Schools, craft shops and parents want a cheap science kit that a child can build in an afternoon and then watch at work. The product is a wooden walking robot kit: a small figure that walks on two legs and pulls a two-wheeled cart. Its moving parts should stay in view, since the child is meant to see how turning becomes walking.

It is built at a kitchen table or school bench by a child of eight or over with an adult beside them. It runs indoors on smooth, level floors and tables. It will be dropped, leaned on and picked up by the head.

Cost matters a great deal. The maker is a toy and craft-kit firm. It can call on sheet cutting, routing, turning, printing, moulding, wire work and metal pressing, in house or nearby, and on catalogue suppliers of hardware, drives and electrical parts.

| Need | Target or limit |
|---|---|
| Volume | 20,000 a year |
| Size, at any point of a step | 200 long, 100 wide, 150 mm high at most |
| Mass with cells | 180 g at most |
| Load in the cart | 50 g of small things |
| Walking speed, loaded | at least 60 mm/s |
| Supply | two AA cells (up to 14.5 x 50.5 mm), 3 V, 0.45 W while walking |
| Standing | upright at every point of a step, on or off |
| A hand leaning on the head or in the cart | 50 N downward, no lasting damage |
| Building | simple hand tools, no wet glue |
| Safety | EN 71-1 and EN IEC 62115; cells behind a lid that needs a tool |

# The design

## What the toy has to carry

At the limits, toy and load weigh 0.23 kg, or 2.3 N. That is little. The hand is the hard case: 50 N may come down through one leg, or through the cart onto two wheels. The other hard demand is standing on one foot at every step, at a price that rules out sensors and control.

Below, x is across and y to the rear; heights and y count from the crank axis unless I say otherwise.

## Standing on one foot

| Choice | Taken | Rejected, and why |
|---|---|---|
| Balance | cart fixed stiffly to the hands: one foot and two wheels make three supports | cart on a hinge: each leg is 23.7 mm off the middle, so each foot would have to reach across the middle into the other's path |
| Leg motion | leg turns on a crank pin and slides on a fixed shoulder pin | leg swung about a fixed hip: it doesn't lift, so the feet need one-way grips |
| Drive | one gear motor with a shaft out of both sides | a motor for each leg: the legs drift out of step, and without control nothing brings them back |
| Cells | in the cart, near the axle | on the figure: 0.45 N more on the foot |

The axle is 101 mm behind the crank axis. The worst moment comes just past mid-step: the toy is tilted back 2 degrees and stands on the tip of one heel, 23.7 mm off the middle and about 20 mm behind the crank axis. The line from there to the opposite wheel crosses the middle at 20 + 81 x 23.7 / (23.7 + 38) = 51 mm. The cart with its cells, about 83 g at 100 mm, puts the centre of mass of a 153 g toy at 83 x 100 / 153 = 54 mm or a little further back. So the toy should stand without control, with about 3 mm in hand by this sum. Cargo takes most of that: 50 g in the front corner on the free foot's side, 75 mm back and 23 mm off the middle, lies 6 mm ahead of the line, which leaves (153 x 3 - 50 x 6) / 203 = 0.8 mm. With the axle at 108 mm the same cargo would lie 12 mm ahead of the line, against 1 mm in hand for the toy, and tip it. With the axle much ahead of 100 mm, a hand in the middle of the cart would tip the toy backward.

## One crank, one slot, one step

The crank pins sit 6 mm off the axis, 180 degrees apart. Each shoulder pin is 33.5 mm above the axis, and the sole is 50 mm below the crank pin. With the crank level, the leg leans atan(6 / 33.5) = 10 degrees, and the sole is 6 + 50 sin 10° = 15 mm from the middle of its travel. Each foot sweeps 30 mm, so a turn gives about 60 mm. In mid-step the free foot is 12 mm above the standing one.

The distance between the pins changes by 12 mm. The 17 mm slot leaves 1.5 mm at each end, so the shoulder pin never strikes.

## Torque from two AA cells

The cells and load sit near the axle, so half the weight or less is on the foot: 1.1 N. The crank's throw gives a lever of nearly 6 mm, and I count 7 to allow for friction, so the torque is 1.1 x 7 = 8 N mm, or 0.008 N m. A 1:48 gear motor at 3 V is good for 0.01 N m, stalls at 0.04 and turns at 90 rpm unloaded. At 0.008 N m it still turns at 90 x (1 - 0.2) = 72 rpm. The fuse in the battery box takes up to 0.15 V, or 5%, which leaves 90 x (0.95 - 0.2) = 67 rpm, or about 67 mm/s. Cells on the figure would add 0.003 N m and pass the rated torque.

## A body that closes round the motor

The gearbox is 22.5 x 18.8 mm. Two torso sides stand 19.0 mm apart and the front and back plates 22.7 mm apart, so four plates shut it in with 0.1 mm of play a side. Its peg and the ring round its shaft locate it, so it needs no bolts.

The plates join with tabs that carry two slits 0.25 mm wide. These make springy prongs, which grip a slot 0.2 mm shorter than the tab. No glue is needed.

The motor stands upright between the shoulders, so one through rod is impossible. Each arm carries its own shoulder pin, with a flange as its stop.

## Fifty newtons on a toy

- **Crank pin:** 2 mm wire, loaded 3.9 mm from its seat: 50 x 3.9 / 0.785 = 250 MPa. Drawn wire should spring back.
- **Pin seat in the disc:** about 35 MPa at the mouth, close to what ABS takes. The knurl's press fit adds to that, and has to be worked out before the mould is cut; if the two are too much, the disc needs a stronger plastic.
- **Motor shaft:** this is nylon. Each disc's hub runs 0.3 mm clear inside the hole of the torso side and lands on it under a heavy load. I estimate 36 MPa in the shaft with that support.
- **Gears:** with the crank just off level, one foot's 50 N has a lever of nearly 6 mm. That is about 300 N mm, over seven times the stall torque. The motor's maker has to say whether the gears bear it or run back unharmed.
- **Axle:** a hand on the edge of the battery box puts 50 x (38 + 16.5) / 76 = 36 N on one wheel, 7 mm from the middle of the cart side's thickness: 36 x 7 / 0.785 = 320 MPa, which the wire may bear only if it is drawn hard, so the axle's wire is ordered that way.

The cart's sides are screwed to the hands with two screws each. A brace from each hand ends in a tenon in the cart's front wall, which takes the pitching off those screws.

## Sixteen flat plates and twelve small mouldings

| Pieces | Material | Process | What it asks of the shape |
|---|---|---|---|
| Body, back, torso sides, head top, arms, legs, feet, cart sides, floor, end walls | plywood, 3 mm | laser cutting | flat outlines; slots cut to the batch's thickness |
| Crank discs | ABS | injection moulding | 1.2 mm walls, 1 degree of draft |
| Wheels | PP | injection moulding | thin web with ribs, open on one side |
| Collars | LDPE | injection moulding | plain ring that stretches over the wire |
| Crank pins, shoulder pins, axle | steel C10C wire, 2 mm, nickel finish; drawn hard for the axle | cut and chamfered; shoulder pin upset | knurls where pins are pressed in |

A router's cutter is too wide for a 0.25 mm slit; the laser makes it in the same run as the outline. Moulds pay at 40,000 discs, 40,000 wheels and 160,000 collars a year. One wire size serves every pin.

Bought: gear motor with leads and plug, battery box with switch, fuse and socket, screws, nuts, washers, cable tie and self-adhesive eyes.

## Leads that never bend at a joint

Since the cart is fixed to the figure, the two leads cross no moving joint. They run from the box's socket in a loop to a keyhole in the back plate, then to the motor. A cable tie inside the plate takes any pull. The slide switch is the only control. A stalled motor takes 0.5 A, or 1.5 W, and the fuse lets it go on; how hot its can gets must be measured with the legs held. A chafed lead can short the cells, which without a fuse get hot enough to burn a child. So the battery box has a resettable fuse between its plus contact and the switch. It holds 0.5 A, which lets the motor start, and trips at 1 A. With at most 1 ohm in the fuse and about 0.5 ohm in fresh cells and leads, a short draws 3 / 1.5 = 2 A and trips it.

## Building it, and opening it again

1. Close the tie round the leads, set the motor between the torso sides, and push on the front and back plates.
2. Press the pins into the discs, and screw the discs to the shaft.
3. Build each arm with its shoulder pin, leg, foot and collars, push it on from its side, and add the crank pin's collar.
4. Build the cart's floor, end walls and battery box, set them on the tenons, then add and screw the cart sides.
5. Add axle, collars, wheels, head top, eyes, plug and cells.

Cells are changed through the screwed lid. The motor comes out only after the body is taken apart.

## Against the brief

| Target | Verdict |
|---|---|
| Volume | suits laser cutting and small moulds; not costed, which must be done before moulds are ordered |
| Size | met: 174 long with a foot forward, 84 wide over the wheel hubs, about 130 high at the top of a step |
| 180 g | met by estimate: 135 g is the aim, which asks for light plywood; about 153 g in the common kind |
| 50 g load | missed for loose things: a strip 13 x 68 mm each side of the box, behind sides 5 mm high, holds 8.8 cm³ when level, so 50 g would need 5.7 g/cm³, more than loose steel pieces reach. The sides and end walls must be higher, with a notch for the plug in the front wall |
| 60 mm/s | 67 mm/s calculated at 3 V, with the fuse; below about 2.75 V, as the cells run down, it drops under 60, so the motor must be faster, or the buyer must say whether fresh cells are meant. The feet's grip is to be tested |
| 3 V, 0.45 W | missed until a motor is settled: 3 x 0.15 A = 0.45 W by the motor's rating, with no margin. If that is its unloaded current, walking takes about 0.22 A, or 0.66 W, and misses the limit. The motor must take at most 0.15 A at 3 V and 0.008 N m and still turn at 72 rpm or more, since 60 would leave nothing for tired cells and the fuse; if none does at the price, the buyer must say whether 0.66 W will do |
| Standing | to be tested: the centre of mass is at 54 mm, against 51 mm needed at the worst moment; cargo piled in one front corner leaves only 0.8 mm in hand |
| 50 N | to be tested; the nylon shaft, the gears, the disc's pin seat and the axle are the weak points. A hand on the head in mid-step, or on the rear half of the cart, behind the axle, also tips the toy |
| Picked up by the head, dropped | head top holds by estimate: four prongs of at least 13 N give 4 x 13 x tan 17° = 16 N, against 2.3 N. Drops aren't shown, and need a drop test |
| Building | no wet glue; screwdriver, small spanner, a cutter for the cable tie and a small hammer or vice for the pins. Ease, and whether an afternoon is enough, are to be tested |
| Safety | to be tested: a short in the leads draws about 2 A, and the fuse trips at 1 A. The lid needs a screwdriver; standards to be tested. The shoulder pins end 3 mm outside their collars and the crank pins 2.4 mm: these bare ends must be shortened or capped |

The trade-offs are mine. A body plate goes over eight prongs of 13 N each, so, with 20 degrees of taper and 17 of friction, it takes about 8 x 13 x tan 37° = 78 N to push on, which is work for the adult. So is pressing in the pins. The collars hold by friction alone, about 17 N by estimate when new; stretched LDPE relaxes, so the grip has to be measured again after storage. The body also fits only a gear motor whose strap lies over its broad faces.

## A motor that may take too much

The model that follows has a common 1:48 motor, not yet one that is known to keep to 0.15 A while walking. The motor's current has to be settled before motors are ordered.

design.py (build123d, millimetres) builds the pieces and their assembly, and ends with product, the parts list, where each made piece names the folder of its shop programs. Part 1 of 2:

FILE: design.py
"""Plywood walking robot that pulls a cart. x is across, y to the rear, z up; the crank axis stands over y = 0."""
import math

from build123d import *


# Plywood and its sprung tabs
PLY = 3  # slots are cut to the thickness of the batch
TAB, WIDE_TAB = 8.8, 11.4
GRIP = 0.2  # a slot is so much shorter than its tab
LEAD_IN, LEAD_IN_L = 0.25, 0.7  # a tab's tip tapers by 20 degrees, so that it doesn't lock on the slot's edge
PRONG, SLIT = 2.6, 0.25  # two slits make a tab's flanks springy
SLIT_DEPTH, SLIT_HOOK = 2.5, 2.1
TORSO_HOOK = 4.5  # softer prongs, 13 N each, where four tabs go in at once
FIT = 0.1  # play at a face that only locates
RIM = 2.5  # wood outside a slot

# Steel wire and what goes on it
WIRE = 2
WIRE_CHAMFER, BORE_LEAD_IN = 0.3, 0.3
RUNNING_HOLE = 2.3
TIGHT_BORE, DISC_BORE = 1.9, 1.98  # in wood, collars and wheels, and in the discs, over a knurl that stands 0.05 high
CRANK_PIN_L, SHOULDER_PIN_L, AXLE_L = 16, 22, 82
PIN_FLANGE_D, PIN_FLANGE_T = 4, 1  # the shoulder pin's stop on the arm, which the leg runs against
PIN_STUB = 12.5  # inboard of that flange, for the leg and its collar
COLLAR_D, COLLAR_L = 5, 2.5
SIDE_PLAY = 0.3  # beside a leg

# Axes
HIP_Z = 53  # crank axis above the floor
SHOULDER = 33.5  # shoulder pins above the crank axis
THROW = 6
PHASE = 7  # the right pin stands so many degrees below straight ahead
AXLE_Y = 101  # just behind the middle of the cart, where a hand may lean

# TT gear motor; lengths count from its shaft toward the motor
TT_W, TT_T, TT_NOSE, TT_BACK = 22.5, 18.8, 11.3, 26.3
TT_SHAFT, TT_FLAT, TT_SHAFT_L = 5.4, 3.7, 36.8
TT_HOLE_AT, TT_HOLE_PITCH, TT_PEG_AT, TT_LUG_AT = 20.5, 17.5, 11, 14.3
TT_RING, TT_PEG, TT_SEAM = 9, 4, 0.2
TT_SCREWS = ((-8.5, 24), (8.5, 24))
TT_SLEEVE_END, TT_SLEEVE_T, TT_HOOK_AT = 37, 18, 31
TT_OVER_HOOKS = 22.5  # strap and hooks stand proud of the gearbox's broad faces
CAN_D, CAN_T, CAN_END, CAP_END, BEARING_END = 20.2, 15.1, 46, 51, 53
STRAP_W, STRAP_T = 6, 1
TAG_AT, TAG_Y = 47.5, 4.8

# Figure; heights count from the crank axis
DEPTH = TT_W + 2 * FIT  # between front and back plate, which shut the gearbox in
TORSO_GAP = TT_T + 2 * FIT  # between the torso sides
TORSO_W, TORSO_LOW = 32, -11
TORSO_TABS = (-2, 18)
BAND_W, BAND_H = 53, 20
NECK_W, HEAD_W = 22, 37
CHIN, CHIN_R, CROWN = 48, 100, 69.5
CORNER_R = 2.5
BODY_L = 34.5  # head top and shoulders, front to rear
PLATE_Y = (DEPTH + PLY) / 2
TORSO_TOP, NOTCH_W, NOTCH_H = 27, 12, 2  # a torso side ends under the motor's hooks, with a notch for the strap
LEAD_HOLE, LEAD_SLIT = 3.2, 1.1  # the leads snap sideways into the back plate
EYE_D, EYE_PITCH, EYE_HEIGHT = 18, 18.5, 60
EYE_CARD, EYE_FOIL, DOME_R, DOME_H = 0.5, 0.25, 8.2, 4
PUPIL_D, PUPIL_T = 10, 0.4

# Arm, as (y, height)
ARMPIT_Y, ELBOW, WRIST, FINGERTIP = 0.5, (21, -2), (18, -16), (20, -27.5)
ELBOW_R = 12
ARM_BACK_Y = 38
ELBOW_BACK = (35, 0)
BRACE_Z, BRACE_H, TENON_H = 20, 9, 5  # where the hand's brace meets the cart's front wall, above the floor
HAND_SCREWS = ((24, -22), (33, -22))
PILOT, SCREW_HOLE = 1.5, 2.2

# Leg and foot; lengths count from the crank pin
LEG_X, LEG_W, LEG_TOP, SOLE = 23.7, 12, 48, 50
GUIDE_L = 17  # slot for the shoulder pin
BOOT_L, BOOT_H, BOOT_R, BOOT_BACK = 21, 12, 2, 2
TOE_R, HEEL_R, FOOT_SPAN = 10, 7.5, 20

# Crank disc; heights count from the flange's inner face
DISC_X = 16.4
FLANGE_D, FLANGE_T, DRUM_D, DRUM_H = 23, 1, 20.5, 4
PAD_D, PAD_W, PAD_H, PAD_GAP, PADS = 16, 1.4, 1.2, 2.6, 6
EDGE_R, ROOT_R, PAD_R = 0.7, 0.4, 0.5
WALL, DRAFT, BORE_DRAFT = 1.2, 1, 0.6
HUB_D, SOCKET_L = 8.6, 8  # the hub runs 0.3 clear of the torso side, and lands on it under a heavy load
BOSS_D, PIN_SEAT = 4.4, 6
SCREW_SEAT_D, SCREW_SEAT = 4.6, 3.2

# Cart; heights count from the floor
CART_W = BAND_W + 2 * PLY  # between the sides, which lie against the hands
SHAFT_TIP, SHAFT_H, CART_TOP = 12.5, 10, 36
TRAY_FRONT, TRAY_Z = 66, 31
TRAY_L = 68
WINDOW_W, WINDOW_L, WINDOW_X = 9, 48, 9.5  # in the floor, under the battery box
TRAY_Y = TRAY_FRONT + TRAY_L / 2
WALL_TOP, FRONT_WALL_LOW, ARCH_W, ARCH_H = 38, 15, 38, 7
WALL_TAB_Z = TRAY_Z - PLY / 2
SIDE_LOW, SIDE_SLOPE, AXLE_LOBE_R = 23, 8, 5  # the side's lower edge
WHEEL_D, WHEEL_W, WHEEL_X = 44, 4, 40  # WHEEL_X: the rim's outer face, from the middle
HUB_CAP = 1  # closes the wheel's bore over the axle's end
WHEEL_HUB_D, RIB_T, RIB_H, RIB_ROOT_R, RIBS = 5, 0.8, 2, 0.3, 6
AXLE_Z = WHEEL_D / 2

# Battery box for two AA cells, with its switch and socket in a room at the front
HOLDER_L, HOLDER_W, HOLDER_WALL = 67, 33, 1.2
LID_T, DOVETAIL = 1.5, 0.6
HOLDER_SCREWS, WASHER_T = (-12, 18), 0.3
CELL_D, CELL_L, CELL_PITCH = 14.3, 50.3, 15  # IEC R6, which may be 49.2 to 50.5 long
CELL_ROOM = 14.6  # under the lid, for cells of up to 14.5
HOLDER_H = HOLDER_WALL + CELL_ROOM + LID_T
CELL_X, CELL_Z = CELL_PITCH / 2, HOLDER_WALL + CELL_D / 2
STRIP_T, BUTTON_H = 0.4, 0.4
COIL_WIRE, COIL_TURNS, COIL_FREE, COIL_FITTED = 0.7, 3.5, 7, 4.5  # 2.3 N/mm: 3 N on the shortest cell, 6 N on the longest
COIL_BITE = 0.3  # the springs are drawn fitted, and so far into their cells
BAY_L = 2 * STRIP_T + BUTTON_H + CELL_L + COIL_FITTED
BAY_REAR = HOLDER_L / 2 - HOLDER_WALL
BAY_FRONT, BAY_Y = BAY_REAR - BAY_L, BAY_REAR - BAY_L / 2
ROOM_L = HOLDER_L - BAY_L - 3 * HOLDER_WALL
SWITCH_X, SWITCH_Y = 9, BAY_FRONT - HOLDER_WALL - ROOM_L / 2
SWITCH_L, SWITCH_W, SWITCH_TRAVEL, KNOB, KNOB_H = 8.6, 4.4, 2.5, 3.5, 3
LID_SCREW_X, LID_BOSS_D, LID_PILOT = -10, 5, 1.6

# JST PH plug and socket, 2 pins at 2 mm
PH_W, PH_H, PH_L, PH_WALL, PH_PITCH, PH_PIN = 5.9, 4.5, 6, 0.5, 2, 0.5
PH_NOSE, PH_GRIP, PH_KEY, PH_BARB, PH_CONTACT_L = 4.9, 2, 1.2, 0.3, 4.5
PH_Z = 12  # above the box's underside, clear of the cart's front wall
BUS_Y = BAY_FRONT - HOLDER_WALL - 1  # where the wires cross behind the socket
FUSE = (1.6, 3.2, 0.8)  # resettable, between the plus wire and the switch

# Leads and their tie
LEAD_D = 1.3
TIE_W, TIE_T, TIE_HEAD = 2.5, 1, (5, 4.7, 3.6)

# Where the wire's seats begin, from the middle
CRANK_PIN_X = DISC_X + DRUM_H - PIN_SEAT
CRANK_COLLAR_X = LEG_X + PLY / 2 + SIDE_PLAY
SHOULDER_PIN_X = BAND_W / 2 - PIN_FLANGE_T - PIN_STUB
INNER_COLLAR_X = LEG_X - PLY / 2 - SIDE_PLAY
AXLE_COLLAR_X = WHEEL_X - WHEEL_W - COLLAR_L


def tab(width):
    """A tab that points to +y from the middle of its root."""
    flank, tip, taper = width / 2, width / 2 - LEAD_IN, PLY - LEAD_IN_L
    with BuildSketch() as shape:
        Polygon((-flank, 0), (flank, 0), (flank, taper), (tip, PLY), (-tip, PLY), (-flank, taper), align=None)
    return shape.sketch


def slits(width, hook=SLIT_HOOK):
    """The two slits of such a tab, which run on into the plate and turn outward."""
    inner, low = width / 2 - PRONG - SLIT / 2, -(SLIT_DEPTH + SLIT / 2)
    with BuildSketch() as shape:
        with Locations((inner, low)):
            Rectangle(SLIT, PLY - low, align=Align.MIN)
            Rectangle(hook + SLIT / 2, SLIT, align=Align.MIN)
        mirror(about=Plane.YZ)
    return shape.sketch


def edge(x, y, way):
    """Where a tab stands, and the way it points: 0 up, 90 left, 180 down, -90 right."""
    return Location((x, y), way)


def body_outline():
    """Face, neck, shoulder band and torso."""
    band_tabs = [edge(side * BAND_W / 2, SHOULDER, -90 * side) for side in (-1, 1)]
    with BuildSketch() as outline:
        with Locations((0, CHIN + CHIN_R)):
            Circle(CHIN_R)
        Rectangle(HEAD_W, CROWN, align=(Align.CENTER, Align.MIN), mode=Mode.INTERSECT)  # face
        fillet(outline.vertices().filter_by_position(Axis.Y, CHIN + 1, CROWN - 1), CORNER_R)
        with Locations((0, SHOULDER)):
            Rectangle(BAND_W, BAND_H)
            Rectangle(NECK_W, CROWN - SHOULDER, align=(Align.CENTER, Align.MIN))
        with Locations((0, TORSO_LOW)):
            Rectangle(TORSO_W, SHOULDER - TORSO_LOW, align=(Align.CENTER, Align.MIN))
        fillet(outline.vertices().group_by(Axis.Y)[0], CORNER_R)
        with Locations(*band_tabs):
            add(tab(TAB))
            add(slits(TAB), mode=Mode.SUBTRACT)
        with Locations(edge(0, CROWN, 0)):
            add(tab(WIDE_TAB))
            add(slits(WIDE_TAB), mode=Mode.SUBTRACT)
        with Locations(*[(side * (TORSO_GAP + PLY) / 2, height) for side in (-1, 1) for height in TORSO_TABS]):
            Rectangle(PLY, TAB - GRIP, mode=Mode.SUBTRACT)
    return outline.sketch


def make_body_plate():
    with BuildPart() as plate:
        extrude(body_outline(), amount=PLY)
    return plate.part


def make_back_plate():
    outline = body_outline()
    with BuildPart() as plate:
        with BuildSketch():
            add(outline)
            with Locations((EYE_PITCH / 2, EYE_HEIGHT)):  # keyhole for the leads, open to the side
                Circle(LEAD_HOLE / 2, mode=Mode.SUBTRACT)
                Rectangle(HEAD_W / 2, LEAD_SLIT, align=(Align.MIN, Align.CENTER), mode=Mode.SUBTRACT)
            with Locations((HEAD_W / 2, EYE_HEIGHT)):
                RegularPolygon(LEAD_HOLE / 2, 4, mode=Mode.SUBTRACT)  # its lead-in
        extrude(amount=PLY)
    return plate.part


def make_head_top():
    with BuildPart() as top:
        with BuildSketch():
            Rectangle(HEAD_W, BODY_L)
            with Locations((0, -PLATE_Y), (0, PLATE_Y)):
                Rectangle(WIDE_TAB - GRIP, PLY, mode=Mode.SUBTRACT)
        extrude(amount=PLY)
    return top.part


def make_torso_side():
    with BuildPart() as side:
        with BuildSketch():
            with Locations((0, TORSO_LOW)):
                Rectangle(DEPTH, TORSO_TOP - TORSO_LOW, align=(Align.CENTER, Align.MIN))
            with Locations((0, TORSO_TOP)):
                Rectangle(NOTCH_W, 2 * NOTCH_H, mode=Mode.SUBTRACT)
            with Locations(*[edge(end * DEPTH / 2, height, -90 * end) for end in (-1, 1) for height in TORSO_TABS]):
                add(tab(TAB))
                add(slits(TAB, TORSO_HOOK), mode=Mode.SUBTRACT)
            Circle(TT_RING / 2 + FIT, mode=Mode.SUBTRACT)  # mates with the TT gearbox's ring on the right
            with Locations((0, TT_PEG_AT)):  # and with its peg on the left
                Circle(TT_PEG / 2 + FIT, mode=Mode.SUBTRACT)
        extrude(amount=PLY)
    return side.part


def make_arm():
    top, low, half = SHOULDER + BAND_H / 2, SHOULDER - BAND_H / 2, BODY_L / 2
    wall, brace = TRAY_FRONT - PLY, BRACE_Z - HIP_Z
    with BuildPart() as arm:
        with BuildSketch() as outline:
            Polygon((-half, top), (-half, low), (ARMPIT_Y, low), ELBOW, WRIST, FINGERTIP, (ARM_BACK_Y, FINGERTIP[1]), (ARM_BACK_Y, WRIST[1]), ELBOW_BACK, (half, low), (half, top), align=None)
            corners = outline.vertices()
            fillet(corners.group_by(Axis.Y)[-1] + corners.group_by(Axis.Y)[0].sort_by(Axis.X)[:1], CORNER_R)
            fillet(outline.vertices().filter_by_position(Axis.Y, ELBOW[1], ELBOW_BACK[1]), ELBOW_R)
            # The brace stops on the cart's front wall; its tenon lines the screw holes up, and takes the pitching off the screws
            Polygon((ARM_BACK_Y, WRIST[1]), (ARM_BACK_Y, FINGERTIP[1]), (wall, brace - BRACE_H / 2), (wall, brace + BRACE_H / 2), align=None)
            with Locations(edge(wall, brace, -90)):
                add(tab(TENON_H))
            with Locations((-PLATE_Y, SHOULDER), (PLATE_Y, SHOULDER)):
                Rectangle(PLY, TAB - GRIP, mode=Mode.SUBTRACT)
            with Locations((0, SHOULDER)):
                Circle(TIGHT_BORE / 2, mode=Mode.SUBTRACT)
            with Locations(*HAND_SCREWS):
                Circle(PILOT / 2, mode=Mode.SUBTRACT)
        extrude(amount=PLY)
    return arm.part


def make_leg():
    ankle = PLY - SOLE
    with BuildPart() as leg:
        with BuildSketch() as outline:
            with Locations((BOOT_BACK, ankle)):
                Rectangle(BOOT_L, BOOT_H, align=(Align.CENTER, Align.MIN))
            fillet(outline.vertices().group_by(Axis.Y)[-1], BOOT_R)
            with Locations((0, ankle)):
                Rectangle(LEG_W, LEG_TOP - ankle, align=(Align.CENTER, Align.MIN))
            fillet(outline.vertices().group_by(Axis.Y)[-1], CORNER_R)
            with Locations(edge(BOOT_BACK, ankle, 180)):
                add(tab(WIDE_TAB))
                add(slits(WIDE_TAB), mode=Mode.SUBTRACT)
            Circle(RUNNING_HOLE / 2, mode=Mode.SUBTRACT)
            with Locations((0, SHOULDER)):
                SlotOverall(GUIDE_L, RUNNING_HOLE, rotation=90, mode=Mode.SUBTRACT)
        extrude(amount=PLY)
    return leg.part


def make_foot():
    taper = math.degrees(math.asin((TOE_R - HEEL_R) / FOOT_SPAN))
    toe, heel = Vector(0, -FOOT_SPAN / 2), Vector(0, FOOT_SPAN / 2)
    right, left = Vector(1, 0).rotate(Axis.Z, taper), Vector(-1, 0).rotate(Axis.Z, -taper)
    with BuildPart() as foot:
        with BuildSketch():
            with BuildLine():
                front = ThreePointArc(toe + left * TOE_R, toe - Vector(0, TOE_R), toe + right * TOE_R)
                back = ThreePointArc(heel + right * HEEL_R, heel + Vector(0, HEEL_R), heel + left * HEEL_R)
                Line(front @ 1, back @ 0)
                Line(back @ 1, front @ 0)
            make_face()
            with Locations((0, BOOT_BACK)):
                Rectangle(PLY, WIDE_TAB - GRIP, mode=Mode.SUBTRACT)
        extrude(amount=PLY)
    return foot.part


def make_cart_side():
    """Drawn as (y, height above the floor)."""
    front, rear, shaft_low = TRAY_FRONT - PLY - RIM, TRAY_FRONT + TRAY_L + PLY + RIM, CART_TOP - SHAFT_H
    with BuildPart() as side:
        with BuildSketch() as outline:
            Polygon((SHAFT_TIP, shaft_low), (front - SIDE_SLOPE, shaft_low), (front, SIDE_LOW), (rear, SIDE_LOW), (rear, CART_TOP), (SHAFT_TIP, CART_TOP), align=None)
            with Locations((AXLE_Y, AXLE_Z)):
                Circle(AXLE_LOBE_R)
            fillet(outline.vertices().group_by(Axis.X)[0], SHAFT_H / 2 - 1)
            fillet(outline.vertices().filter_by_position(Axis.X, front - SIDE_SLOPE, rear), CORNER_R)
            with Locations((TRAY_FRONT - PLY / 2, WALL_TAB_Z), (TRAY_FRONT + TRAY_L + PLY / 2, WALL_TAB_Z)):
                Rectangle(PLY, TAB - GRIP, mode=Mode.SUBTRACT)
            with Locations((TRAY_Y, TRAY_Z - PLY / 2)):
                Rectangle(WIDE_TAB - GRIP, PLY, mode=Mode.SUBTRACT)
            with Locations((AXLE_Y, AXLE_Z)):
                Circle(RUNNING_HOLE / 2, mode=Mode.SUBTRACT)
            with Locations(*[(y, HIP_Z + height) for y, height in HAND_SCREWS]):
                Circle(SCREW_HOLE / 2, mode=Mode.SUBTRACT)
        extrude(amount=PLY)
    return side.part


def make_cart_floor():
    with BuildPart() as floor:
        with BuildSketch():
            Rectangle(CART_W, TRAY_L)
            with Locations(edge(0, TRAY_L / 2, 0), edge(-CART_W / 2, 0, 90), edge(0, -TRAY_L / 2, 180), edge(CART_W / 2, 0, -90)):
                add(tab(WIDE_TAB))
                add(slits(WIDE_TAB), mode=Mode.SUBTRACT)
            with Locations(*[(0, y) for y in HOLDER_SCREWS]):
                Circle(SCREW_HOLE / 2, mode=Mode.SUBTRACT)
            with Locations((-WINDOW_X, 0), (WINDOW_X, 0)):
                SlotOverall(WINDOW_L, WINDOW_W, rotation=90, mode=Mode.SUBTRACT)
        extrude(amount=PLY)
    return floor.part


def cart_wall(low, arched):
    """An end wall, drawn as (x, height above the floor)."""
    with BuildSketch() as outline:
        with Locations((0, low)):
            Rectangle(CART_W, WALL_TOP - low, align=(Align.CENTER, Align.MIN))
            if arched:
                Rectangle(ARCH_W, 2 * ARCH_H, mode=Mode.SUBTRACT)
                fillet(outline.vertices().filter_by_position(Axis.X, -ARCH_W / 2, ARCH_W / 2), CORNER_R)
        with Locations(*[edge(side * CART_W / 2, WALL_TAB_Z, -90 * side) for side in (-1, 1)]):
            add(tab(TAB))
            add(slits(TAB), mode=Mode.SUBTRACT)
        with Locations((0, TRAY_Z - PLY / 2)):
            Rectangle(WIDE_TAB - GRIP, PLY, mode=Mode.SUBTRACT)
    return outline.sketch


def make_front_wall():
    outline = cart_wall(FRONT_WALL_LOW, arched=True)
    with BuildPart() as wall:
        with BuildSketch():
            add(outline)
            with Locations((-CART_W / 2, BRACE_Z), (CART_W / 2, BRACE_Z)):  # notches for the arms' tenons
                Rectangle(2 * (PLY + 2 * FIT), TENON_H + FIT, mode=Mode.SUBTRACT)
        extrude(amount=PLY)
    return wall.part


def make_rear_wall():
    with BuildPart() as wall:
        extrude(cart_wall(SIDE_LOW, arched=False), amount=PLY)
    return wall.part


def lean(height, draft=DRAFT):
    """How far a drafted wall leans over that height."""
    return height * math.tan(math.radians(draft))


def flatted(diameter, across):
    """A circle with two flats."""
    with BuildSketch() as shape:
        Circle(diameter / 2)
        Rectangle(across, diameter, mode=Mode.INTERSECT)
    return shape.sketch


def make_crank_disc():
    shaft_end = TT_SHAFT_L / 2 - DISC_X
    hub_end, web, drum = shaft_end - SOCKET_L, DRUM_H - WALL, DRUM_D / 2
    boss_end = DRUM_H - PIN_SEAT - WALL
    with BuildPart() as disc:
        with BuildSketch(Plane.XZ) as section:
            Polygon((0, web), (drum - WALL - lean(web), web), (drum - WALL, 0), (FLANGE_D / 2, 0), (FLANGE_D / 2 - lean(FLANGE_T), FLANGE_T),
                    (drum, FLANGE_T), (drum - lean(DRUM_H - FLANGE_T), DRUM_H), (0, DRUM_H), align=None)
            fillet(section.vertices().group_by(Axis.Y)[-1].sort_by(Axis.X)[-1], EDGE_R)
            fillet(section.vertices().filter_by_position(Axis.Y, web, web).sort_by(Axis.X)[-1], ROOT_R)
            fillet(section.vertices().filter_by_position(Axis.Y, FLANGE_T, FLANGE_T).sort_by(Axis.X)[0], ROOT_R)
        revolve(axis=Axis.Z)
        with BuildSketch(Plane.XY.offset(DRUM_H)):  # pads for the leg to run against
            Circle(PAD_D / 2)
            Circle(PAD_D / 2 - PAD_W, mode=Mode.SUBTRACT)
            with PolarLocations(PAD_D / 2, PADS):
                Rectangle(PAD_D / 2, PAD_GAP, mode=Mode.SUBTRACT)
        extrude(amount=PAD_H)
        fillet(disc.edges(Select.LAST).filter_by_position(Axis.Z, DRUM_H, DRUM_H), RIB_ROOT_R)
        fillet(disc.edges().group_by(Axis.Z)[-1], PAD_R)  # the leg's edge rides up on them
        for x, d, end in ((0, HUB_D, hub_end), (THROW, BOSS_D, boss_end)):  # hub and pin boss, each with a rounded root
            with BuildSketch(Plane.XZ) as post:
                root = x + d / 2 + lean(web - end)
                Polygon((x, end), (x + d / 2, end), (root, web), (root + 2 * ROOT_R, web), (root + 2 * ROOT_R, DRUM_H - ROOT_R), (x, DRUM_H - ROOT_R), align=None)
                fillet(post.vertices().filter_by_position(Axis.Y, web, web).sort_by(Axis.X)[0], ROOT_R)
            revolve(axis=Axis((x, 0, 0), (0, 0, 1)))
        for height, play in ((hub_end, 2 * lean(SOCKET_L, BORE_DRAFT)), (shaft_end, 0)):
            with BuildSketch(Plane.XY.offset(height)):  # mates with the TT motor's 5.4 shaft with two flats; with the pin down, the shaft stands on edge
                add(flatted(TT_SHAFT + play, TT_FLAT + play), rotation=90)
        loft(ruled=True, mode=Mode.SUBTRACT)
        chamfer(disc.faces().sort_by(Axis.Z)[0].inner_wires()[0].edges(), BORE_LEAD_IN)
        with Locations((0, 0, DRUM_H)):
            CounterBoreHole(SCREW_HOLE / 2, SCREW_SEAT_D / 2, DRUM_H - SCREW_SEAT)
        with Locations((THROW, 0, DRUM_H)):
            CounterSinkHole(DISC_BORE / 2, DISC_BORE / 2 + BORE_LEAD_IN, depth=PIN_SEAT, counter_sink_angle=90)
    return disc.part


def make_wheel():
    """Its closed face, at the top, looks toward the cart. The axle's end stops on the bore's floor."""
    rim, web, hub = WHEEL_D / 2, WHEEL_W - WALL, WHEEL_HUB_D / 2
    floor = WHEEL_X - AXLE_L / 2
    cap = floor - HUB_CAP
    with BuildPart() as wheel:
        with BuildSketch(Plane.XZ) as section:
            Polygon((0, cap), (hub, cap), (hub + lean(web - cap), web), (rim - WALL - lean(web), web), (rim - WALL, 0), (rim, 0), (rim - lean(WHEEL_W), WHEEL_W), (0, WHEEL_W), align=None)
            fillet(section.vertices().group_by(Axis.Y)[-1].sort_by(Axis.X)[-1], EDGE_R)
            fillet(section.vertices().group_by(Axis.Y)[0].sort_by(Axis.X)[-1], EDGE_R)
            fillet(section.vertices().filter_by_position(Axis.Y, web, web), ROOT_R)
        revolve(axis=Axis.Z)
        with BuildSketch(Plane.XY.offset(web)):
            with PolarLocations(hub - WALL / 2, RIBS):
                Rectangle(rim - hub, RIB_T, align=(Align.MIN, Align.CENTER))
        extrude(amount=-RIB_H)
        fillet(wheel.edges().filter_by(GeomType.LINE).filter_by_position(Axis.Z, web, web), RIB_ROOT_R)
        with Locations((0, 0, WHEEL_W)):
            CounterSinkHole(TIGHT_BORE / 2, TIGHT_BORE / 2 + BORE_LEAD_IN, depth=WHEEL_W - floor, counter_sink_angle=90)
        fillet(wheel.edges(Select.LAST).filter_by_position(Axis.Z, floor, floor), RIB_ROOT_R)
    return wheel.part


def make_collar():
    with BuildPart() as collar:
        with BuildSketch(Plane.XZ) as section:
            Polygon((TIGHT_BORE / 2, 0), (COLLAR_D / 2, 0), (COLLAR_D / 2 - lean(COLLAR_L), COLLAR_L), (TIGHT_BORE / 2, COLLAR_L), align=None)
            fillet(section.vertices().group_by(Axis.Y)[-1].sort_by(Axis.X)[-1], 0.3)
            chamfer(section.vertices().group_by(Axis.X)[0], BORE_LEAD_IN)
        revolve(axis=Axis.Z)
    return collar.part


def wire_pin(length):
    with BuildPart() as pin:
        Cylinder(WIRE / 2, length, align=(Align.CENTER, Align.CENTER, Align.MIN))
        chamfer(pin.edges().filter_by(GeomType.CIRCLE), WIRE_CHAMFER)
    return pin.part


def make_crank_pin():
    return wire_pin(CRANK_PIN_L)  # knurled in the disc, and drawn plain


def make_shoulder_pin():
    with BuildPart() as pin:  # one each side, as the motor stands between them
        add(wire_pin(SHOULDER_PIN_L))  # knurled in the arm, and drawn plain
        with Locations((0, 0, PIN_STUB)):
            Cylinder(PIN_FLANGE_D / 2, PIN_FLANGE_T, align=(Align.CENTER, Align.CENTER, Align.MIN))
    return pin.part


def make_axle():
    return wire_pin(AXLE_L)


# Bought: the gear motor. Its shaft is the x axis, and the motor stands above it.
def make_gearbox():
    with BuildPart() as case:
        with BuildSketch(Plane.YZ) as outline:
            with Locations((0, -TT_NOSE)):
                Rectangle(TT_W, TT_NOSE + TT_BACK, align=(Align.CENTER, Align.MIN))
            fillet(outline.vertices().group_by(Axis.Y)[0], 5)
        extrude(amount=TT_T / 2, both=True)
        chamfer(case.faces().filter_by(Axis.X).edges(), 0.5)
        with BuildSketch(Plane.YZ):  # seam between the two halves
            Circle(TT_SLEEVE_END)
            RectangleRounded(TT_W - 2 * TT_SEAM, 2 * (TT_NOSE - TT_SEAM), 5 - TT_SEAM, mode=Mode.SUBTRACT)
            Rectangle(TT_W - 2 * TT_SEAM, TT_BACK, align=(Align.CENTER, Align.MIN), mode=Mode.SUBTRACT)
        extrude(amount=TT_SEAM / 2, both=True, mode=Mode.SUBTRACT)
        with Locations(Plane.YZ.offset(TT_T / 2)), Locations(*TT_SCREWS):  # the halves' two screws, sunk, with their cross recesses
            Hole(1.6, depth=0.8)
            Box(1.8, 0.5, 3, mode=Mode.SUBTRACT)
            Box(0.5, 1.8, 3, mode=Mode.SUBTRACT)
        with BuildSketch(Plane.XY.offset(TT_BACK)):  # sleeve round the motor
            add(flatted(TT_W - 0.4, TT_SLEEVE_T))
            add(flatted(CAN_D, CAN_T), mode=Mode.SUBTRACT)
        extrude(amount=TT_SLEEVE_END - TT_BACK)
        with Locations(*[(side * (TT_OVER_HOOKS + TT_SLEEVE_T) / 4, 0, TT_HOOK_AT) for side in (-1, 1)]):
            Box((TT_OVER_HOOKS - TT_SLEEVE_T) / 2, 3, 2)  # hooks for the strap
        with BuildSketch(Plane.YZ):  # lug
            with Locations((0, 2 - TT_LUG_AT)):
                SlotCenterToCenter(4, 5, rotation=90)
            with Locations((0, -TT_LUG_AT)):
                Circle(1.4, mode=Mode.SUBTRACT)
        extrude(amount=1.5, both=True)
        with Locations((-TT_T / 2 - 1, 0, TT_PEG_AT)):
            Cylinder(TT_PEG / 2, 2, rotation=(0, 90, 0))  # locating peg
        with Locations((TT_T / 2, 0, 0)):
            Cylinder(TT_RING / 2, 0.8, rotation=(0, 90, 0))  # ring round the shaft
        with BuildSketch(Plane.YZ):
            Circle(TT_SHAFT / 2 + 0.1)
            with Locations((-TT_HOLE_PITCH / 2, TT_HOLE_AT), (TT_HOLE_PITCH / 2, TT_HOLE_AT)):
                Circle(1.55)
        extrude(amount=TT_T, both=True, mode=Mode.SUBTRACT)
    return case.part


def make_motor_can():
    with BuildPart() as can:
        with BuildSketch(Plane.XY.offset(TT_BACK)):
            add(flatted(CAN_D, CAN_T))
        extrude(amount=CAN_END - TT_BACK)
        with Locations((0, -CAN_D / 2, CAN_END), (0, CAN_D / 2, CAN_END)):
            Box(3, 1, 5, mode=Mode.SUBTRACT)  # crimps that hold the cap
    return can.part


def make_motor_cap():
    with BuildPart() as cap:
        with BuildSketch(Plane.XY.offset(CAN_END)):
            add(flatted(CAN_D, CAN_T))
        extrude(amount=CAP_END - CAN_END)
        fillet(cap.faces().sort_by(Axis.Z)[-1].edges(), 1)
        with BuildSketch(Plane.XY.offset(CAP_END)):
            Circle(5)  # rear bearing
        extrude(amount=BEARING_END - CAP_END)
    return cap.part


def make_motor_tag():
    with BuildPart() as tag:
        with BuildSketch():
            Rectangle(3, 2, align=(Align.MIN, Align.CENTER))
            with Locations((2, 0)):
                Circle(0.5, mode=Mode.SUBTRACT)
        extrude(amount=0.15, both=True)
    return tag.part


def make_motor_strap():
    foot = TT_HOOK_AT - 3
    with BuildPart() as strap:
        with BuildSketch(Plane.XZ) as outline:
            with Locations((0, foot)):
                Rectangle(TT_SLEEVE_T + 2 * STRAP_T, BEARING_END + STRAP_T - foot, align=(Align.CENTER, Align.MIN))
                Rectangle(TT_SLEEVE_T, BEARING_END - foot, align=(Align.CENTER, Align.MIN), mode=Mode.SUBTRACT)
            fillet(outline.vertices().group_by(Axis.Y)[-1], 2 + STRAP_T)
            fillet(outline.vertices().filter_by_position(Axis.Y, BEARING_END, BEARING_END), 2)
        extrude(amount=STRAP_W / 2, both=True)
        with Locations((0, 0, TT_HOOK_AT)):
            Box(TT_W, 3.2, 2, mode=Mode.SUBTRACT)  # windows that catch the hooks
    return strap.part


def make_output_shaft():
    with BuildPart() as shaft:
        Cylinder(TT_SHAFT / 2, TT_SHAFT_L)
        with GridLocations(0, TT_FLAT + TT_SHAFT, 1, 2), Locations((0, 0, TT_SHAFT_L / 2), (0, 0, -TT_SHAFT_L / 2)):
            Box(TT_SHAFT, TT_SHAFT, TT_SHAFT_L - TT_T, mode=Mode.SUBTRACT)  # two flats at each end
        with Locations((0, 0, TT_SHAFT_L / 2), (0, 0, -TT_SHAFT_L / 2)):
            Cylinder(0.8, 14, mode=Mode.SUBTRACT)  # for the discs' screws
    return shaft.part


# Bought: the battery box. Its underside lies on z = 0, the cells along y.
def lid_shape(play):
    """A dovetail that slides in from the rear, with a tongue over the screw's boss."""
    front, narrow, low = BAY_FRONT - HOLDER_WALL + play, HOLDER_W / 2 - HOLDER_WALL - play, HOLDER_H - LID_T
    with BuildPart() as lid:
        with BuildSketch(Plane.XZ.offset(-front)):
            Polygon((-narrow - DOVETAIL, low), (narrow + DOVETAIL, low), (narrow, HOLDER_H), (-narrow, HOLDER_H), align=None)
        extrude(amount=front - HOLDER_L / 2)
        with BuildSketch(Plane.XY.offset(low)), Locations((LID_SCREW_X, SWITCH_Y + ROOM_L / 2)):
            SlotCenterToCenter(ROOM_L, LID_BOSS_D + 1 - 2 * play, rotation=90)
        extrude(amount=LID_T)
    return lid.part


def bus(*corners):
    """A square wire inside the box, level with the socket's pins."""
    with BuildPart() as wire:
        for (x0, y0), (x1, y1) in zip(corners, corners[1:]):
            with Locations(((x0 + x1) / 2, (y0 + y1) / 2, PH_Z)):
                Box(abs(x1 - x0) + PH_PIN, abs(y1 - y0) + PH_PIN, PH_PIN)
    return wire.part


def socket_pin(side):
    """The last two corners of such a wire, which ends as a pin of the socket."""
    return (side * PH_PITCH / 2, BUS_Y), (side * PH_PITCH / 2, 2 - HOLDER_L / 2)


def plus_wire():
    return bus((SWITCH_X + 2, BAY_FRONT), (SWITCH_X + 2, BUS_Y))


def minus_wire():
    return bus((2 - CELL_X, BAY_FRONT), (2 - CELL_X, BUS_Y), *socket_pin(-1))


def make_switch_wire():
    return bus((SWITCH_X - 2, SWITCH_Y), (SWITCH_X - 2, BUS_Y), *socket_pin(1))


def make_holder_tray():
    on_floor, roof = (Align.CENTER, Align.CENTER, Align.MIN), HOLDER_H - LID_T
    cut_outs = [lid_shape(0), plus_wire(), minus_wire()]
    with BuildPart() as tray:
        with BuildSketch():
            RectangleRounded(HOLDER_W, HOLDER_L, 1.5)
        extrude(amount=HOLDER_H)
        fillet(tray.faces().sort_by(Axis.Z)[0].edges(), 0.8)
        for y, length in ((BAY_Y, BAY_L), (SWITCH_Y, ROOM_L)):
            with Locations((0, y, HOLDER_WALL)):
                Box(HOLDER_W - 2 * HOLDER_WALL, length, roof - HOLDER_WALL, align=on_floor, mode=Mode.SUBTRACT)
        with Locations((0, BAY_Y, HOLDER_WALL)):
            Box(1.2, 20, 4, align=on_floor)  # rib between the cells
        with Locations((LID_SCREW_X, SWITCH_Y, HOLDER_WALL)):
            Cylinder(LID_BOSS_D / 2, roof - HOLDER_WALL, align=on_floor)
        add(cut_outs, mode=Mode.SUBTRACT)
        with Locations((LID_SCREW_X, SWITCH_Y, roof)):
            Hole(LID_PILOT / 2, depth=6)
        with Locations((SWITCH_X, SWITCH_Y, roof)):
            Box(KNOB + SWITCH_TRAVEL, KNOB + 2 * FIT, LID_T, align=on_floor, mode=Mode.SUBTRACT)  # slot for the knob
        with Locations((0, -HOLDER_L / 2, PH_Z)):
            Box(PH_W, 2 * PH_L, PH_H, mode=Mode.SUBTRACT)  # window for the socket
        with Locations(*[(0, y, HOLDER_WALL) for y in HOLDER_SCREWS]):
            Hole(SCREW_HOLE / 2)
    return tray.part


def make_holder_lid():
    dovetail = lid_shape(FIT)
    with BuildPart() as lid:
        add(dovetail)
        with Locations((LID_SCREW_X, SWITCH_Y, HOLDER_H)):
            Hole(SCREW_HOLE / 2)
        with Locations((0, BAY_REAR - 10, HOLDER_H)), GridLocations(0, 2, 1, 5):
            Box(14, 0.8, 0.6, mode=Mode.SUBTRACT)  # grip for the thumb
    return lid.part


def contact(x, end, sprung):
    """A contact plate on the bay's front (-1) or rear (1) wall, with a conical spring or a button."""
    face = Plane((x, BAY_REAR if end > 0 else BAY_FRONT, CELL_Z), x_dir=(1, 0, 0), z_dir=(0, -end, 0))
    height = COIL_FITTED + COIL_BITE - COIL_WIRE / 2
    with BuildPart() as plate:
        with BuildSketch(face):
            Rectangle(10, 9)
        extrude(amount=STRIP_T)
        if sprung:
            coil = face.offset(STRIP_T) * Helix(height / COIL_TURNS, height, 4, cone_angle=-18)
            with BuildSketch(Plane(coil @ 0, z_dir=coil % 0)):
                Circle(COIL_WIRE / 2)
            sweep(path=coil, is_frenet=True)
        else:
            with BuildSketch(face.offset(STRIP_T)):
                Circle(2)
            extrude(amount=BUTTON_H)
    return plate.part


def make_holder_bridge():
    with BuildPart() as bridge:  # joins the cells in series
        add([contact(CELL_X, 1, sprung=True), contact(-CELL_X, 1, sprung=False)])
        with Locations((0, BAY_REAR - STRIP_T / 2, CELL_Z)):
            Box(CELL_PITCH, STRIP_T, 3)
    return bridge.part


def make_holder_minus():
    with BuildPart() as minus:  # ends as the socket's minus pin
        add([contact(-CELL_X, -1, sprung=True), minus_wire()])
    return minus.part


def make_holder_plus():
    with BuildPart() as plus:  # ends at the fuse
        add([contact(CELL_X, -1, sprung=False), plus_wire()])
    return plus.part


def make_holder_fuse():
    """It lies under the switch, at the end of the plus wire."""
    with BuildPart() as fuse:
        with Locations((SWITCH_X + 2, BUS_Y - PH_PIN / 2, PH_Z + PH_PIN / 2)):
            Box(*FUSE, align=(Align.CENTER, Align.MAX, Align.MAX))
    return fuse.part


def make_switch_body():
    low = PH_Z + PH_PIN / 2
    with BuildPart() as body:
        with Locations((SWITCH_X, SWITCH_Y, low)):
            Box(SWITCH_L, SWITCH_W, HOLDER_H - LID_T - low, align=(Align.CENTER, Align.CENTER, Align.MIN))
    return body.part


def make_switch_knob():
    """It stands at off."""
    with BuildPart() as knob:
        with Locations((SWITCH_X - SWITCH_TRAVEL / 2, SWITCH_Y, HOLDER_H - LID_T)):
            Box(KNOB, KNOB, LID_T + KNOB_H, align=(Align.CENTER, Align.CENTER, Align.MIN))
        chamfer(knob.edges().group_by(Axis.Z)[-1], 0.4)
    return knob.part


# Bought: JST PH socket and plug. The socket's mouth lies on z = 0, and the plug goes in toward -z.
def make_holder_socket():
    with BuildPart() as socket:
        Box(PH_W, PH_H, PH_L, align=(Align.CENTER, Align.CENTER, Align.MAX))
        Box(PH_W - 2 * PH_WALL, PH_H - 2 * PH_WALL, 2 * PH_NOSE, mode=Mode.SUBTRACT)
        chamfer(socket.faces().sort_by(Axis.Z)[-1].inner_wires()[0].edges(), PH_BARB)
        with Locations((0, PH_H / 2, 0)):
            Box(PH_KEY + 2 * FIT, 2 * PH_WALL, 2 * PH_NOSE, mode=Mode.SUBTRACT)  # keyway
        with Locations((0, -PH_H / 2, -PH_NOSE / 2 - 1)):
            Box(PH_KEY + 2 * FIT, 2 * PH_WALL, 4 * PH_BARB, mode=Mode.SUBTRACT)  # window for the barb
        with GridLocations(PH_PITCH, 0, 2, 1):
            Box(PH_PIN, PH_PIN, 2 * PH_L, mode=Mode.SUBTRACT)
    return socket.part


def make_motor_plug():
    nose_w, nose_h = PH_W - 2 * PH_WALL - FIT, PH_H - 2 * PH_WALL - FIT
    with BuildPart() as plug:
        Box(nose_w, nose_h, PH_NOSE, align=(Align.CENTER, Align.CENTER, Align.MAX))
        chamfer(plug.edges().group_by(Axis.Z)[0], PH_BARB)
        Box(PH_W, PH_H, PH_GRIP, align=(Align.CENTER, Align.CENTER, Align.MIN))
        Box(PH_KEY, PH_H / 2, PH_NOSE - 1, align=(Align.CENTER, Align.MIN, Align.MAX))  # key: it goes in one way round
        with BuildSketch(Plane.YZ), Locations((-nose_h / 2, -PH_NOSE / 2 - 1)):  # barb, ramped both ways
            Polygon((0, 2 * PH_BARB), (-PH_BARB - FIT / 2, 0), (0, -2 * PH_BARB), align=None)
        extrude(amount=PH_KEY / 2, both=True)
        with GridLocations(PH_PITCH, 0, 2, 1):
            Hole(LEAD_D / 2)
    return plug.part


def make_plug_contact():
    with BuildPart() as sleeve:  # crimped on its lead
        with Locations((0, 0, -PH_NOSE)):
            Cylinder(LEAD_D / 2, PH_CONTACT_L, align=(Align.CENTER, Align.CENTER, Align.MIN))
            Box(PH_PIN, PH_PIN, PH_CONTACT_L - 1, align=(Align.CENTER, Align.CENTER, Align.MIN), mode=Mode.SUBTRACT)
    return sleeve.part


def make_cell():
    with BuildPart() as cell:  # IEC R6, minus end on z = 0
        Cylinder(CELL_D / 2, CELL_L - 1.2, align=(Align.CENTER, Align.CENTER, Align.MIN))
        chamfer(cell.edges().filter_by(GeomType.CIRCLE), 0.4)
        Cylinder(2.55, CELL_L, align=(Align.CENTER, Align.CENTER, Align.MIN))
    return cell.part


# Bought: googly eyes, screws, nuts, washers and the cable tie
def make_eye_card():
    with BuildPart() as card:
        Cylinder(EYE_D / 2, EYE_CARD, align=(Align.CENTER, Align.CENTER, Align.MIN))
    return card.part


def make_eye_dome():
    with BuildPart() as dome:
        with BuildSketch(Plane.XZ):
            Ellipse(DOME_R, DOME_H)
            Rectangle(EYE_D, 2 * EYE_FOIL)
            Ellipse(DOME_R - EYE_FOIL, DOME_H - EYE_FOIL, mode=Mode.SUBTRACT)
            Rectangle(EYE_D, EYE_D, align=Align.MIN, mode=Mode.INTERSECT)
        revolve(axis=Axis.Z)
    return dome.part


def make_eye_pupil():
    with BuildPart() as pupil:
        Cylinder(PUPIL_D / 2, PUPIL_T, align=(Align.CENTER, Align.CENTER, Align.MIN))
    return pupil.part


def pan_screw(d, length, head_d, head_h, point, tip_d):
    with BuildPart() as screw:
        with BuildSketch(Plane.XZ) as section:
            Polygon((0, -length), (tip_d / 2, -length), (d / 2, point - length), (d / 2, 0), (head_d / 2, 0), (head_d / 2, head_h), (0, head_h), align=None)
            fillet(section.vertices().group_by(Axis.Y)[-1].sort_by(Axis.X)[-1], head_h / 2)
        revolve(axis=Axis.Z)
        with BuildSketch(Plane.XY.offset(head_h)):  # cross recess
            Rectangle(head_d / 2, d / 4)
            Rectangle(d / 4, head_d / 2)
        extrude(amount=-0.6 * head_h, mode=Mode.SUBTRACT)
    return screw.part


def make_tapping_screw():
    return pan_screw(2, 6, 3.8, 1.6, 0.3, 1.4)  # flat-ended, so that its thread fills the hand's 3 mm


def make_holder_screw():
    return pan_screw(2, 8, 4, 1.6, 0.24, 1.5)


def lock_nut(d, flats, hexagon_h, height):
    with BuildPart() as nut:
        with BuildSketch():
            RegularPolygon(flats / 2, 6, major_radius=False)
        extrude(amount=hexagon_h)
        Cylinder(0.95 * flats / 2, height, align=(Align.CENTER, Align.CENTER, Align.MIN))  # crown with the nylon ring
        chamfer(nut.edges().group_by(Axis.Z)[-1], d / 7)
        Hole(d / 2)
    return nut.part


def make_holder_nut():
    return lock_nut(2, 4, 1.6, 2.2)


def washer(bore, outside, thickness):
    with BuildPart() as ring:
        Cylinder(outside / 2, thickness, align=(Align.CENTER, Align.CENTER, Align.MIN))
        Hole(bore / 2)
    return ring.part


def make_holder_washer():
    return washer(SCREW_HOLE, 5, WASHER_T)


def make_cable_tie():
    """Closed round both leads, which run along y; its tail is cut flush."""
    outside, head_h = LEAD_D + TIE_T, TIE_HEAD[2]
    with BuildPart() as tie:
        with Locations((TIE_T / 2 - outside, 0, -LEAD_D - head_h / 2)):
            Box(*TIE_HEAD)
            fillet(tie.edges().filter_by(Axis.Z), TIE_T)
            fillet(tie.faces().sort_by(Axis.Z)[0].edges(), TIE_T / 3)
            Box(2 * TIE_T, TIE_W + 0.6, head_h, mode=Mode.SUBTRACT)  # slot for the tail
            Box(TIE_T, TIE_W, head_h)
        with BuildSketch(Plane.XZ):
            Circle(outside)
            Rectangle(outside, outside, align=Align.MAX)
            Circle(LEAD_D, mode=Mode.SUBTRACT)
            Rectangle(LEAD_D, LEAD_D, align=Align.MAX, mode=Mode.SUBTRACT)
        extrude(amount=TIE_W / 2, both=True)
    return tie.part


SIDES = (-1, 1)  # left and right, seen from the front


def lengthwise(x, y=0, z=HIP_Z):
    """Places a plate on edge, fore and aft, with its middle plane at x."""
    return Pos(x - PLY / 2, y, z) * Plane.YZ.location


def crosswise(y, z=HIP_Z):
    """Places a plate on edge, across, with its middle plane at y."""
    return Pos(0, y + PLY / 2, z) * Plane.XZ.location


def outward(side, x, y, z):
    """Places a round piece so that its z axis points away from the middle."""
    return Pos(side * x, y, z) * Rot(0, 90 * side, 0)


def crank(side, x):
    """On the crank axis, with z outward and x toward that side's pin."""
    return Plane((side * x, 0, HIP_Z), x_dir=Vector(0, -side, 0).rotate(Axis.X, PHASE), z_dir=(side, 0, 0)).location


def pin_at(side, turn=0):
    return (crank(side, LEG_X) * Rot(0, 0, side * turn) * Pos(THROW, 0, 0)).position


def leg_line(side, turn=0):
    """From the crank pin up to the shoulder pin."""
    return (Vector(side * LEG_X, 0, HIP_Z + SHOULDER) - pin_at(side, turn)).normalized()


def leg_frame(side, turn=0):
    return Plane(pin_at(side, turn), x_dir=(1, 0, 0), z_dir=leg_line(side, turn)).location


def sole_ends(turn):
    """Toe and heel of both feet, after the cranks have turned so far."""
    return [(leg_frame(side, turn) * Pos(0, y, -SOLE)).position for side in SIDES for y in (-FOOT_SPAN / 2 - TOE_R, FOOT_SPAN / 2 + HEEL_R)]


def walk(turns, step, seconds_a_turn):
    """The lowest end of a sole stands still on the floor: it draws the toy on, and rocks it about the axle."""
    moves, rolled = [], 0
    for turn in range(step, 360 * turns + 1, step):
        lifts = [math.degrees(math.atan2(-end.Z, AXLE_Y - end.Y)) for end in sole_ends(turn)]
        stance = min(range(4), key=lambda k: sole_ends(turn - step / 2)[k].Z)
        rolled += sole_ends(turn)[stance].Y - sole_ends(turn - step)[stance].Y
        moves.append({"move": {"crank": turn, "roll": round(rolled, 1), "rock": -round(max(0, *lifts), 2)}, "seconds": seconds_a_turn * step / 360, "steady": True})
    return moves

if __name__ == "__main__":
    torso_side, arm, leg, foot, cart_side = make_torso_side(), make_arm(), make_leg(), make_foot(), make_cart_side()
    disc, wheel, collar, crank_pin, shoulder_pin = make_crank_disc(), make_wheel(), make_collar(), make_crank_pin(), make_shoulder_pin()
    card, dome, pupil, cell, tag = make_eye_card(), make_eye_dome(), make_eye_pupil(), make_cell(), make_motor_tag()
    screw, plug_contact = make_tapping_screw(), make_plug_contact()
    holder_screw, holder_nut, holder_washer = make_holder_screw(), make_holder_nut(), make_holder_washer()
    shoulder_z, torso_x, arm_x, cart_x = HIP_Z + SHOULDER, TORSO_GAP / 2 + PLY, BAND_W / 2 + PLY, CART_W / 2 + PLY
    hip, holder = Pos(0, 0, HIP_Z), Pos(0, TRAY_Y, TRAY_Z)
    port = holder * Pos(0, -HOLDER_L / 2, PH_Z) * Rot(90, 0, 0)
    eyes = [Pos(side * EYE_PITCH / 2, -DEPTH / 2 - PLY, HIP_Z + EYE_HEIGHT) * Rot(90, 0, 0) for side in SIDES]
    pupil_drop = DOME_R - EYE_FOIL - PUPIL_D / 2 - 0.05
    seat = STRIP_T + BUTTON_H + CELL_L
    exit_x, exit_z, tie_y = EYE_PITCH / 2, HIP_Z + EYE_HEIGHT, (DEPTH - TIE_HEAD[1]) / 2
    assembly = Compound(children=[
        crosswise(-PLATE_Y) * make_body_plate(),  # Body plate-1
        crosswise(PLATE_Y) * make_back_plate(),  # Back plate-1
        *[lengthwise(side * (torso_x - PLY / 2)) * torso_side for side in SIDES],  # Torso side
        Pos(0, 0, HIP_Z + CROWN) * make_head_top(),  # Head top-1
        *[lengthwise(side * (arm_x - PLY / 2)) * arm for side in SIDES],  # Arm
        *[leg_frame(side) * lengthwise(0, z=0) * leg for side in SIDES],  # Leg
        *[leg_frame(side) * Pos(0, 0, -SOLE) * foot for side in SIDES],  # Foot
        *[crank(side, DISC_X) * disc for side in SIDES],  # Crank disc
        *[crank(side, CRANK_PIN_X) * Pos(THROW, 0, 0) * crank_pin for side in SIDES],  # Crank pin
        *[outward(side, SHOULDER_PIN_X, 0, shoulder_z) * shoulder_pin for side in SIDES],  # Shoulder pin
        *[crank(side, CRANK_COLLAR_X) * Pos(THROW, 0, 0) * collar for side in SIDES],  # Collar
        *[outward(side, arm_x, 0, shoulder_z) * collar for side in SIDES],  # Collar
        *[outward(side, AXLE_COLLAR_X, AXLE_Y, AXLE_Z) * collar for side in SIDES],  # Collar
        *[outward(-side, -INNER_COLLAR_X, 0, shoulder_z) * collar for side in SIDES],  # Collar
        *[lengthwise(side * (cart_x - PLY / 2), z=0) * cart_side for side in SIDES],  # Cart side
        Pos(0, TRAY_Y, TRAY_Z - PLY) * make_cart_floor(),  # Cart floor-1
        crosswise(TRAY_FRONT - PLY / 2, z=0) * make_front_wall(),  # Front wall-1
        crosswise(TRAY_FRONT + TRAY_L + PLY / 2, z=0) * make_rear_wall(),  # Rear wall-1
        outward(1, -AXLE_L / 2, AXLE_Y, AXLE_Z) * make_axle(),  # Axle-1
        *[outward(-side, -WHEEL_X, AXLE_Y, AXLE_Z) * wheel for side in SIDES],  # Wheel
        hip * make_gearbox(),  # Gearbox-1
        hip * make_motor_can(),  # Motor can-1
        hip * make_motor_cap(),  # Motor cap-1
        *[hip * Pos(CAN_T / 2, end * TAG_Y, TAG_AT) * tag for end in SIDES],  # Motor tag
        hip * make_motor_strap(),  # Motor strap-1
        crank(1, 0) * make_output_shaft(),  # Output shaft-1
        Pos(exit_x, tie_y, exit_z) * Rot(0, 180, 0) * make_cable_tie(),  # Cable tie-1
        *[crank(side, DISC_X + SCREW_SEAT) * screw for side in SIDES],  # Tapping screw
        *[outward(side, cart_x, y, HIP_Z + height) * screw for side in SIDES for y, height in HAND_SCREWS],  # Tapping screw
        holder * Pos(LID_SCREW_X, SWITCH_Y, HOLDER_H) * screw,  # Tapping screw-7
        holder * make_holder_tray(),  # Holder tray-1
        holder * make_holder_lid(),  # Holder lid-1
        holder * make_holder_bridge(),  # Holder bridge contact-1
        holder * make_holder_minus(),  # Holder minus contact-1
        holder * make_holder_plus(),  # Holder plus contact-1
        holder * make_switch_body(),  # Switch body-1
        holder * make_switch_knob(),  # Switch knob-1
        holder * make_switch_wire(),  # Switch wire-1
        holder * make_holder_fuse(),  # Holder fuse-1
        port * make_holder_socket(),  # Holder socket-1
        port * make_motor_plug(),  # Motor plug-1
        *[port * Pos(side * PH_PITCH / 2, 0, 0) * plug_contact for side in SIDES],  # Plug contact
        *[holder * Pos(0, y, HOLDER_WALL) * holder_screw for y in HOLDER_SCREWS],  # Holder screw
        *[holder * Pos(0, y, -PLY - WASHER_T) * holder_washer for y in HOLDER_SCREWS],  # Holder washer
        *[holder * Pos(0, y, -PLY - WASHER_T) * Rot(180, 0, 0) * holder_nut for y in HOLDER_SCREWS],  # Holder nut
        holder * Pos(-CELL_X, BAY_REAR - seat, CELL_Z) * Rot(-90, 0, 0) * cell,  # Cell-1
        holder * Pos(CELL_X, BAY_FRONT + seat, CELL_Z) * Rot(90, 0, 0) * cell,  # Cell-2
        *[eye * card for eye in eyes],  # Eye card
        *[eye * Pos(0, 0, EYE_CARD) * dome for eye in eyes],  # Eye dome
        *[eye * Pos(0, -pupil_drop, EYE_CARD) * pupil for eye in eyes],  # Eye pupil
    ])

    def made(folder, material="plywood", finish="plywood"):
        return {"folder": folder, "material": material, "finish": finish}

    def bought(name, material, finish, grams, **more):
        return {"bought": name, "material": material, "finish": finish, "grams": grams, **more}

    def put(*copies, way, travel):
        return {"put": list(copies), "from": way, "travel": travel}

    def both(name, first, travel):
        """A left copy from the left, then the next one from the right."""
        return [put(f"{name}-{first + k}", way=[side, 0, 0], travel=travel) for k, side in enumerate(SIDES)]

    def fitted(group, side, first, *steps):
        """A group that is pressed together on the bench, and then goes on from its side."""
        return [{"group": group, "steps": [{"put": [first]}, *steps]}, put(f"@{group}", way=[side, 0, 0], travel=25)]

    def lead(colour, side, loop, bow, tag_y):
        """From its contact in the plug, in a slack loop to the back plate's keyhole, through the tie, and in a bow down to its tag on the motor."""
        crimp = [[(port * Pos(side * PH_PITCH / 2, 0, out)).position, AHEAD] for out in (PH_CONTACT_L - PH_NOSE, 2 * PH_GRIP)]
        straight = [[[exit_x, y, exit_z + side * LEAD_D / 2], AHEAD] for y in (DEPTH / 2 + PLY, tie_y - TIE_W / 2)]
        way = [*crimp, *[[point] for point in loop], *straight, [bow], [[tag_x, tag_y, tag_z], DOWN]]
        return {"d": LEAD_D, "finish": f"{colour} pvc", "through": [["frame", *point] for point in way]}

    GEAR_MOTOR = "TT gear motor 1:48, 3 V 0.15 A, 90 rpm, double shaft, with leads"
    PLUG = "JST PH plug, 2 pins, 2 A, crimped on the gear motor's leads"
    HOLDER = f"battery box 2 x AA with screwed lid, slide switch, resettable fuse (holds 0.5 A, trips at 1 A, 1 ohm at most) and JST PH socket, springs {COIL_FREE} mm free, 3 V 1 A"
    EYE = "self-adhesive googly eye 18 mm"
    ACROSS, UP, DOWN, AHEAD, BEHIND = [1, 0, 0], [0, 0, 1], [0, 0, -1], [0, -1, 0], [0, 1, 0]
    motor_unit = ["Gearbox-1", "Motor can-1", "Motor cap-1", "Motor tag-1", "Motor tag-2", "Motor strap-1", "Output shaft-1"]
    holder_unit = ["Holder tray-1", "Holder bridge contact-1", "Holder minus contact-1", "Holder plus contact-1", "Switch body-1", "Switch knob-1", "Switch wire-1", "Holder fuse-1", "Holder socket-1"]
    plates = ("Body plate-1", "Back plate-1")
    tag_x, tag_z = CAN_T / 2 + 2, HIP_Z + TAG_AT

    product = {
        "name": "Wooden walking robot with cart",
        "yearly": 20000,
        "pieces": {
            "Body plate": made("body_plate"),
            "Back plate": made("back_plate"),
            "Torso side": made("torso_side"),
            "Head top": made("head_top"),
            "Arm": made("arm"),
            "Leg": made("leg"),
            "Foot": made("foot"),
            "Cart side": made("cart_side"),
            "Cart floor": made("cart_floor"),
            "Front wall": made("front_wall"),
            "Rear wall": made("rear_wall"),
            "Crank disc": made("crank_disc", "ABS", "#1e6fbe plastic"),
            "Wheel": made("wheel", "PP", "white plastic"),
            "Collar": made("collar", "LDPE", "#ff7a10 plastic"),
            "Crank pin": made("crank_pin", "cold-heading steel C10C", "nickel"),
            "Shoulder pin": made("shoulder_pin", "cold-heading steel C10C", "nickel"),
            "Axle": made("axle", "cold-heading steel C10C", "nickel"),  # its wire is ordered drawn hard
            "Gearbox": bought(GEAR_MOTOR, "abs", "yellow plastic", 11),
            "Motor can": bought(GEAR_MOTOR, "zinc steel", "zinc steel", 15.5),
            "Motor cap": bought(GEAR_MOTOR, "nylon", "black plastic", 1.5),
            "Motor tag": {"bought": GEAR_MOTOR, "material": "brass", "finish": "brass"},
            "Motor strap": bought(GEAR_MOTOR, "pc", "clear", 0.3, flexible=True),
            "Output shaft": bought(GEAR_MOTOR, "nylon", "white plastic", 1),
            "Motor plug": bought(PLUG, "pa66", "white plastic", 0.1),
            "Plug contact": bought(PLUG, "phosphor bronze, tin plated", "nickel", 0.04),
            "Holder tray": bought(HOLDER, "abs", "black plastic", 7.8),
            "Holder lid": bought(HOLDER, "abs", "black plastic", 2.9),
            "Holder bridge contact": bought(HOLDER, "spring steel, nickel plated", "nickel", 0.9, flexible=True),
            "Holder minus contact": bought(HOLDER, "spring steel, nickel plated", "nickel", 0.5, flexible=True),
            "Holder plus contact": bought(HOLDER, "phosphor bronze", "nickel", 0.4, flexible=True),
            "Switch body": bought(HOLDER, "zinc steel", "nickel", 0.4),
            "Switch knob": bought(HOLDER, "acetal", "grey plastic", 0.1),
            "Switch wire": bought(HOLDER, "brass, tin plated", "nickel", 0.03),
            "Holder fuse": bought(HOLDER, "hdpe, carbon-filled", "black plastic", 0.01),
            "Holder socket": bought(HOLDER, "pa66", "white plastic", 0.1),
            "Cell": {"bought": "CELL AA", "finish": "#c8a030 paint", "grams": 23},
            "Eye card": bought(EYE, "plastic-faced card", "white plastic", 0.1),
            "Eye dome": bought(EYE, "pet", "clear", 0.1),
            "Eye pupil": bought(EYE, "pvc", "black plastic", 0.04, rattles=True),
            "Tapping screw": bought("pan-head tapping screw 2 x 6, flat end", "zinc steel", "zinc steel", 0.24,
                                    threads=[{"male": True, "d": 2, "pitch": -0.63, "from": [0, 0, 0], "to": [0, 0, -6]}]),
            "Holder screw": {"bought": "ISO7045 M2x8"},
            "Holder washer": {"bought": "ISO7089 M2"},
            "Holder nut": {"bought": "ISO10511 M2"},
            "Cable tie": bought("cable tie 2.5 x 100, nylon, 80 N", "pa66", "natural white nylon", 0.15, flexible=True),  # less its tail
        },
        "bodies": {
            "frame": ["Body plate-1"],
            "cranks": ["Output shaft-1", *[f"{name}-{n}" for name in ("Crank disc", "Crank pin", "Collar", "Tapping screw") for n in (1, 2)]],
            "left leg": ["Leg-1", "Foot-1"],
            "right leg": ["Leg-2", "Foot-2"],
            "wheels": ["Axle-1", "Wheel-1", "Wheel-2", "Collar-5", "Collar-6"],
            "knob": ["Switch knob-1"],
        },
        # A tab is pressed at its two sprung ends only, and the eyes' glue is their self-adhesive back
        "joins": [
            *[[f"Torso side-{n}", plate, "press"] for n in (1, 2) for plate in plates],
            *[[plate, piece, "press"] for plate in plates for piece in ("Head top-1", "Arm-1", "Arm-2")],
            *[[piece, f"Cart side-{n}", "press"] for n in (1, 2) for piece in ("Cart floor-1", "Front wall-1", "Rear wall-1")],
            *[["Cart floor-1", wall, "press"] for wall in ("Front wall-1", "Rear wall-1")],
            *[[f"Leg-{n}", f"Foot-{n}", "press"] for n in (1, 2)],
            *[[f"Crank pin-{n}", piece, "press"] for n in (1, 2) for piece in (f"Crank disc-{n}", f"Collar-{n}")],
            *[[f"Shoulder pin-{n}", piece, "press"] for n in (1, 2) for piece in (f"Arm-{n}", f"Collar-{n + 2}", f"Collar-{n + 6}")],
            *[["Axle-1", piece, "press"] for piece in ("Wheel-1", "Wheel-2", "Collar-5", "Collar-6")],
            ["Motor plug-1", "Holder socket-1", "snap"],
            *[[f"Eye card-{n}", "Body plate-1", "glue"] for n in (1, 2)],
        ],
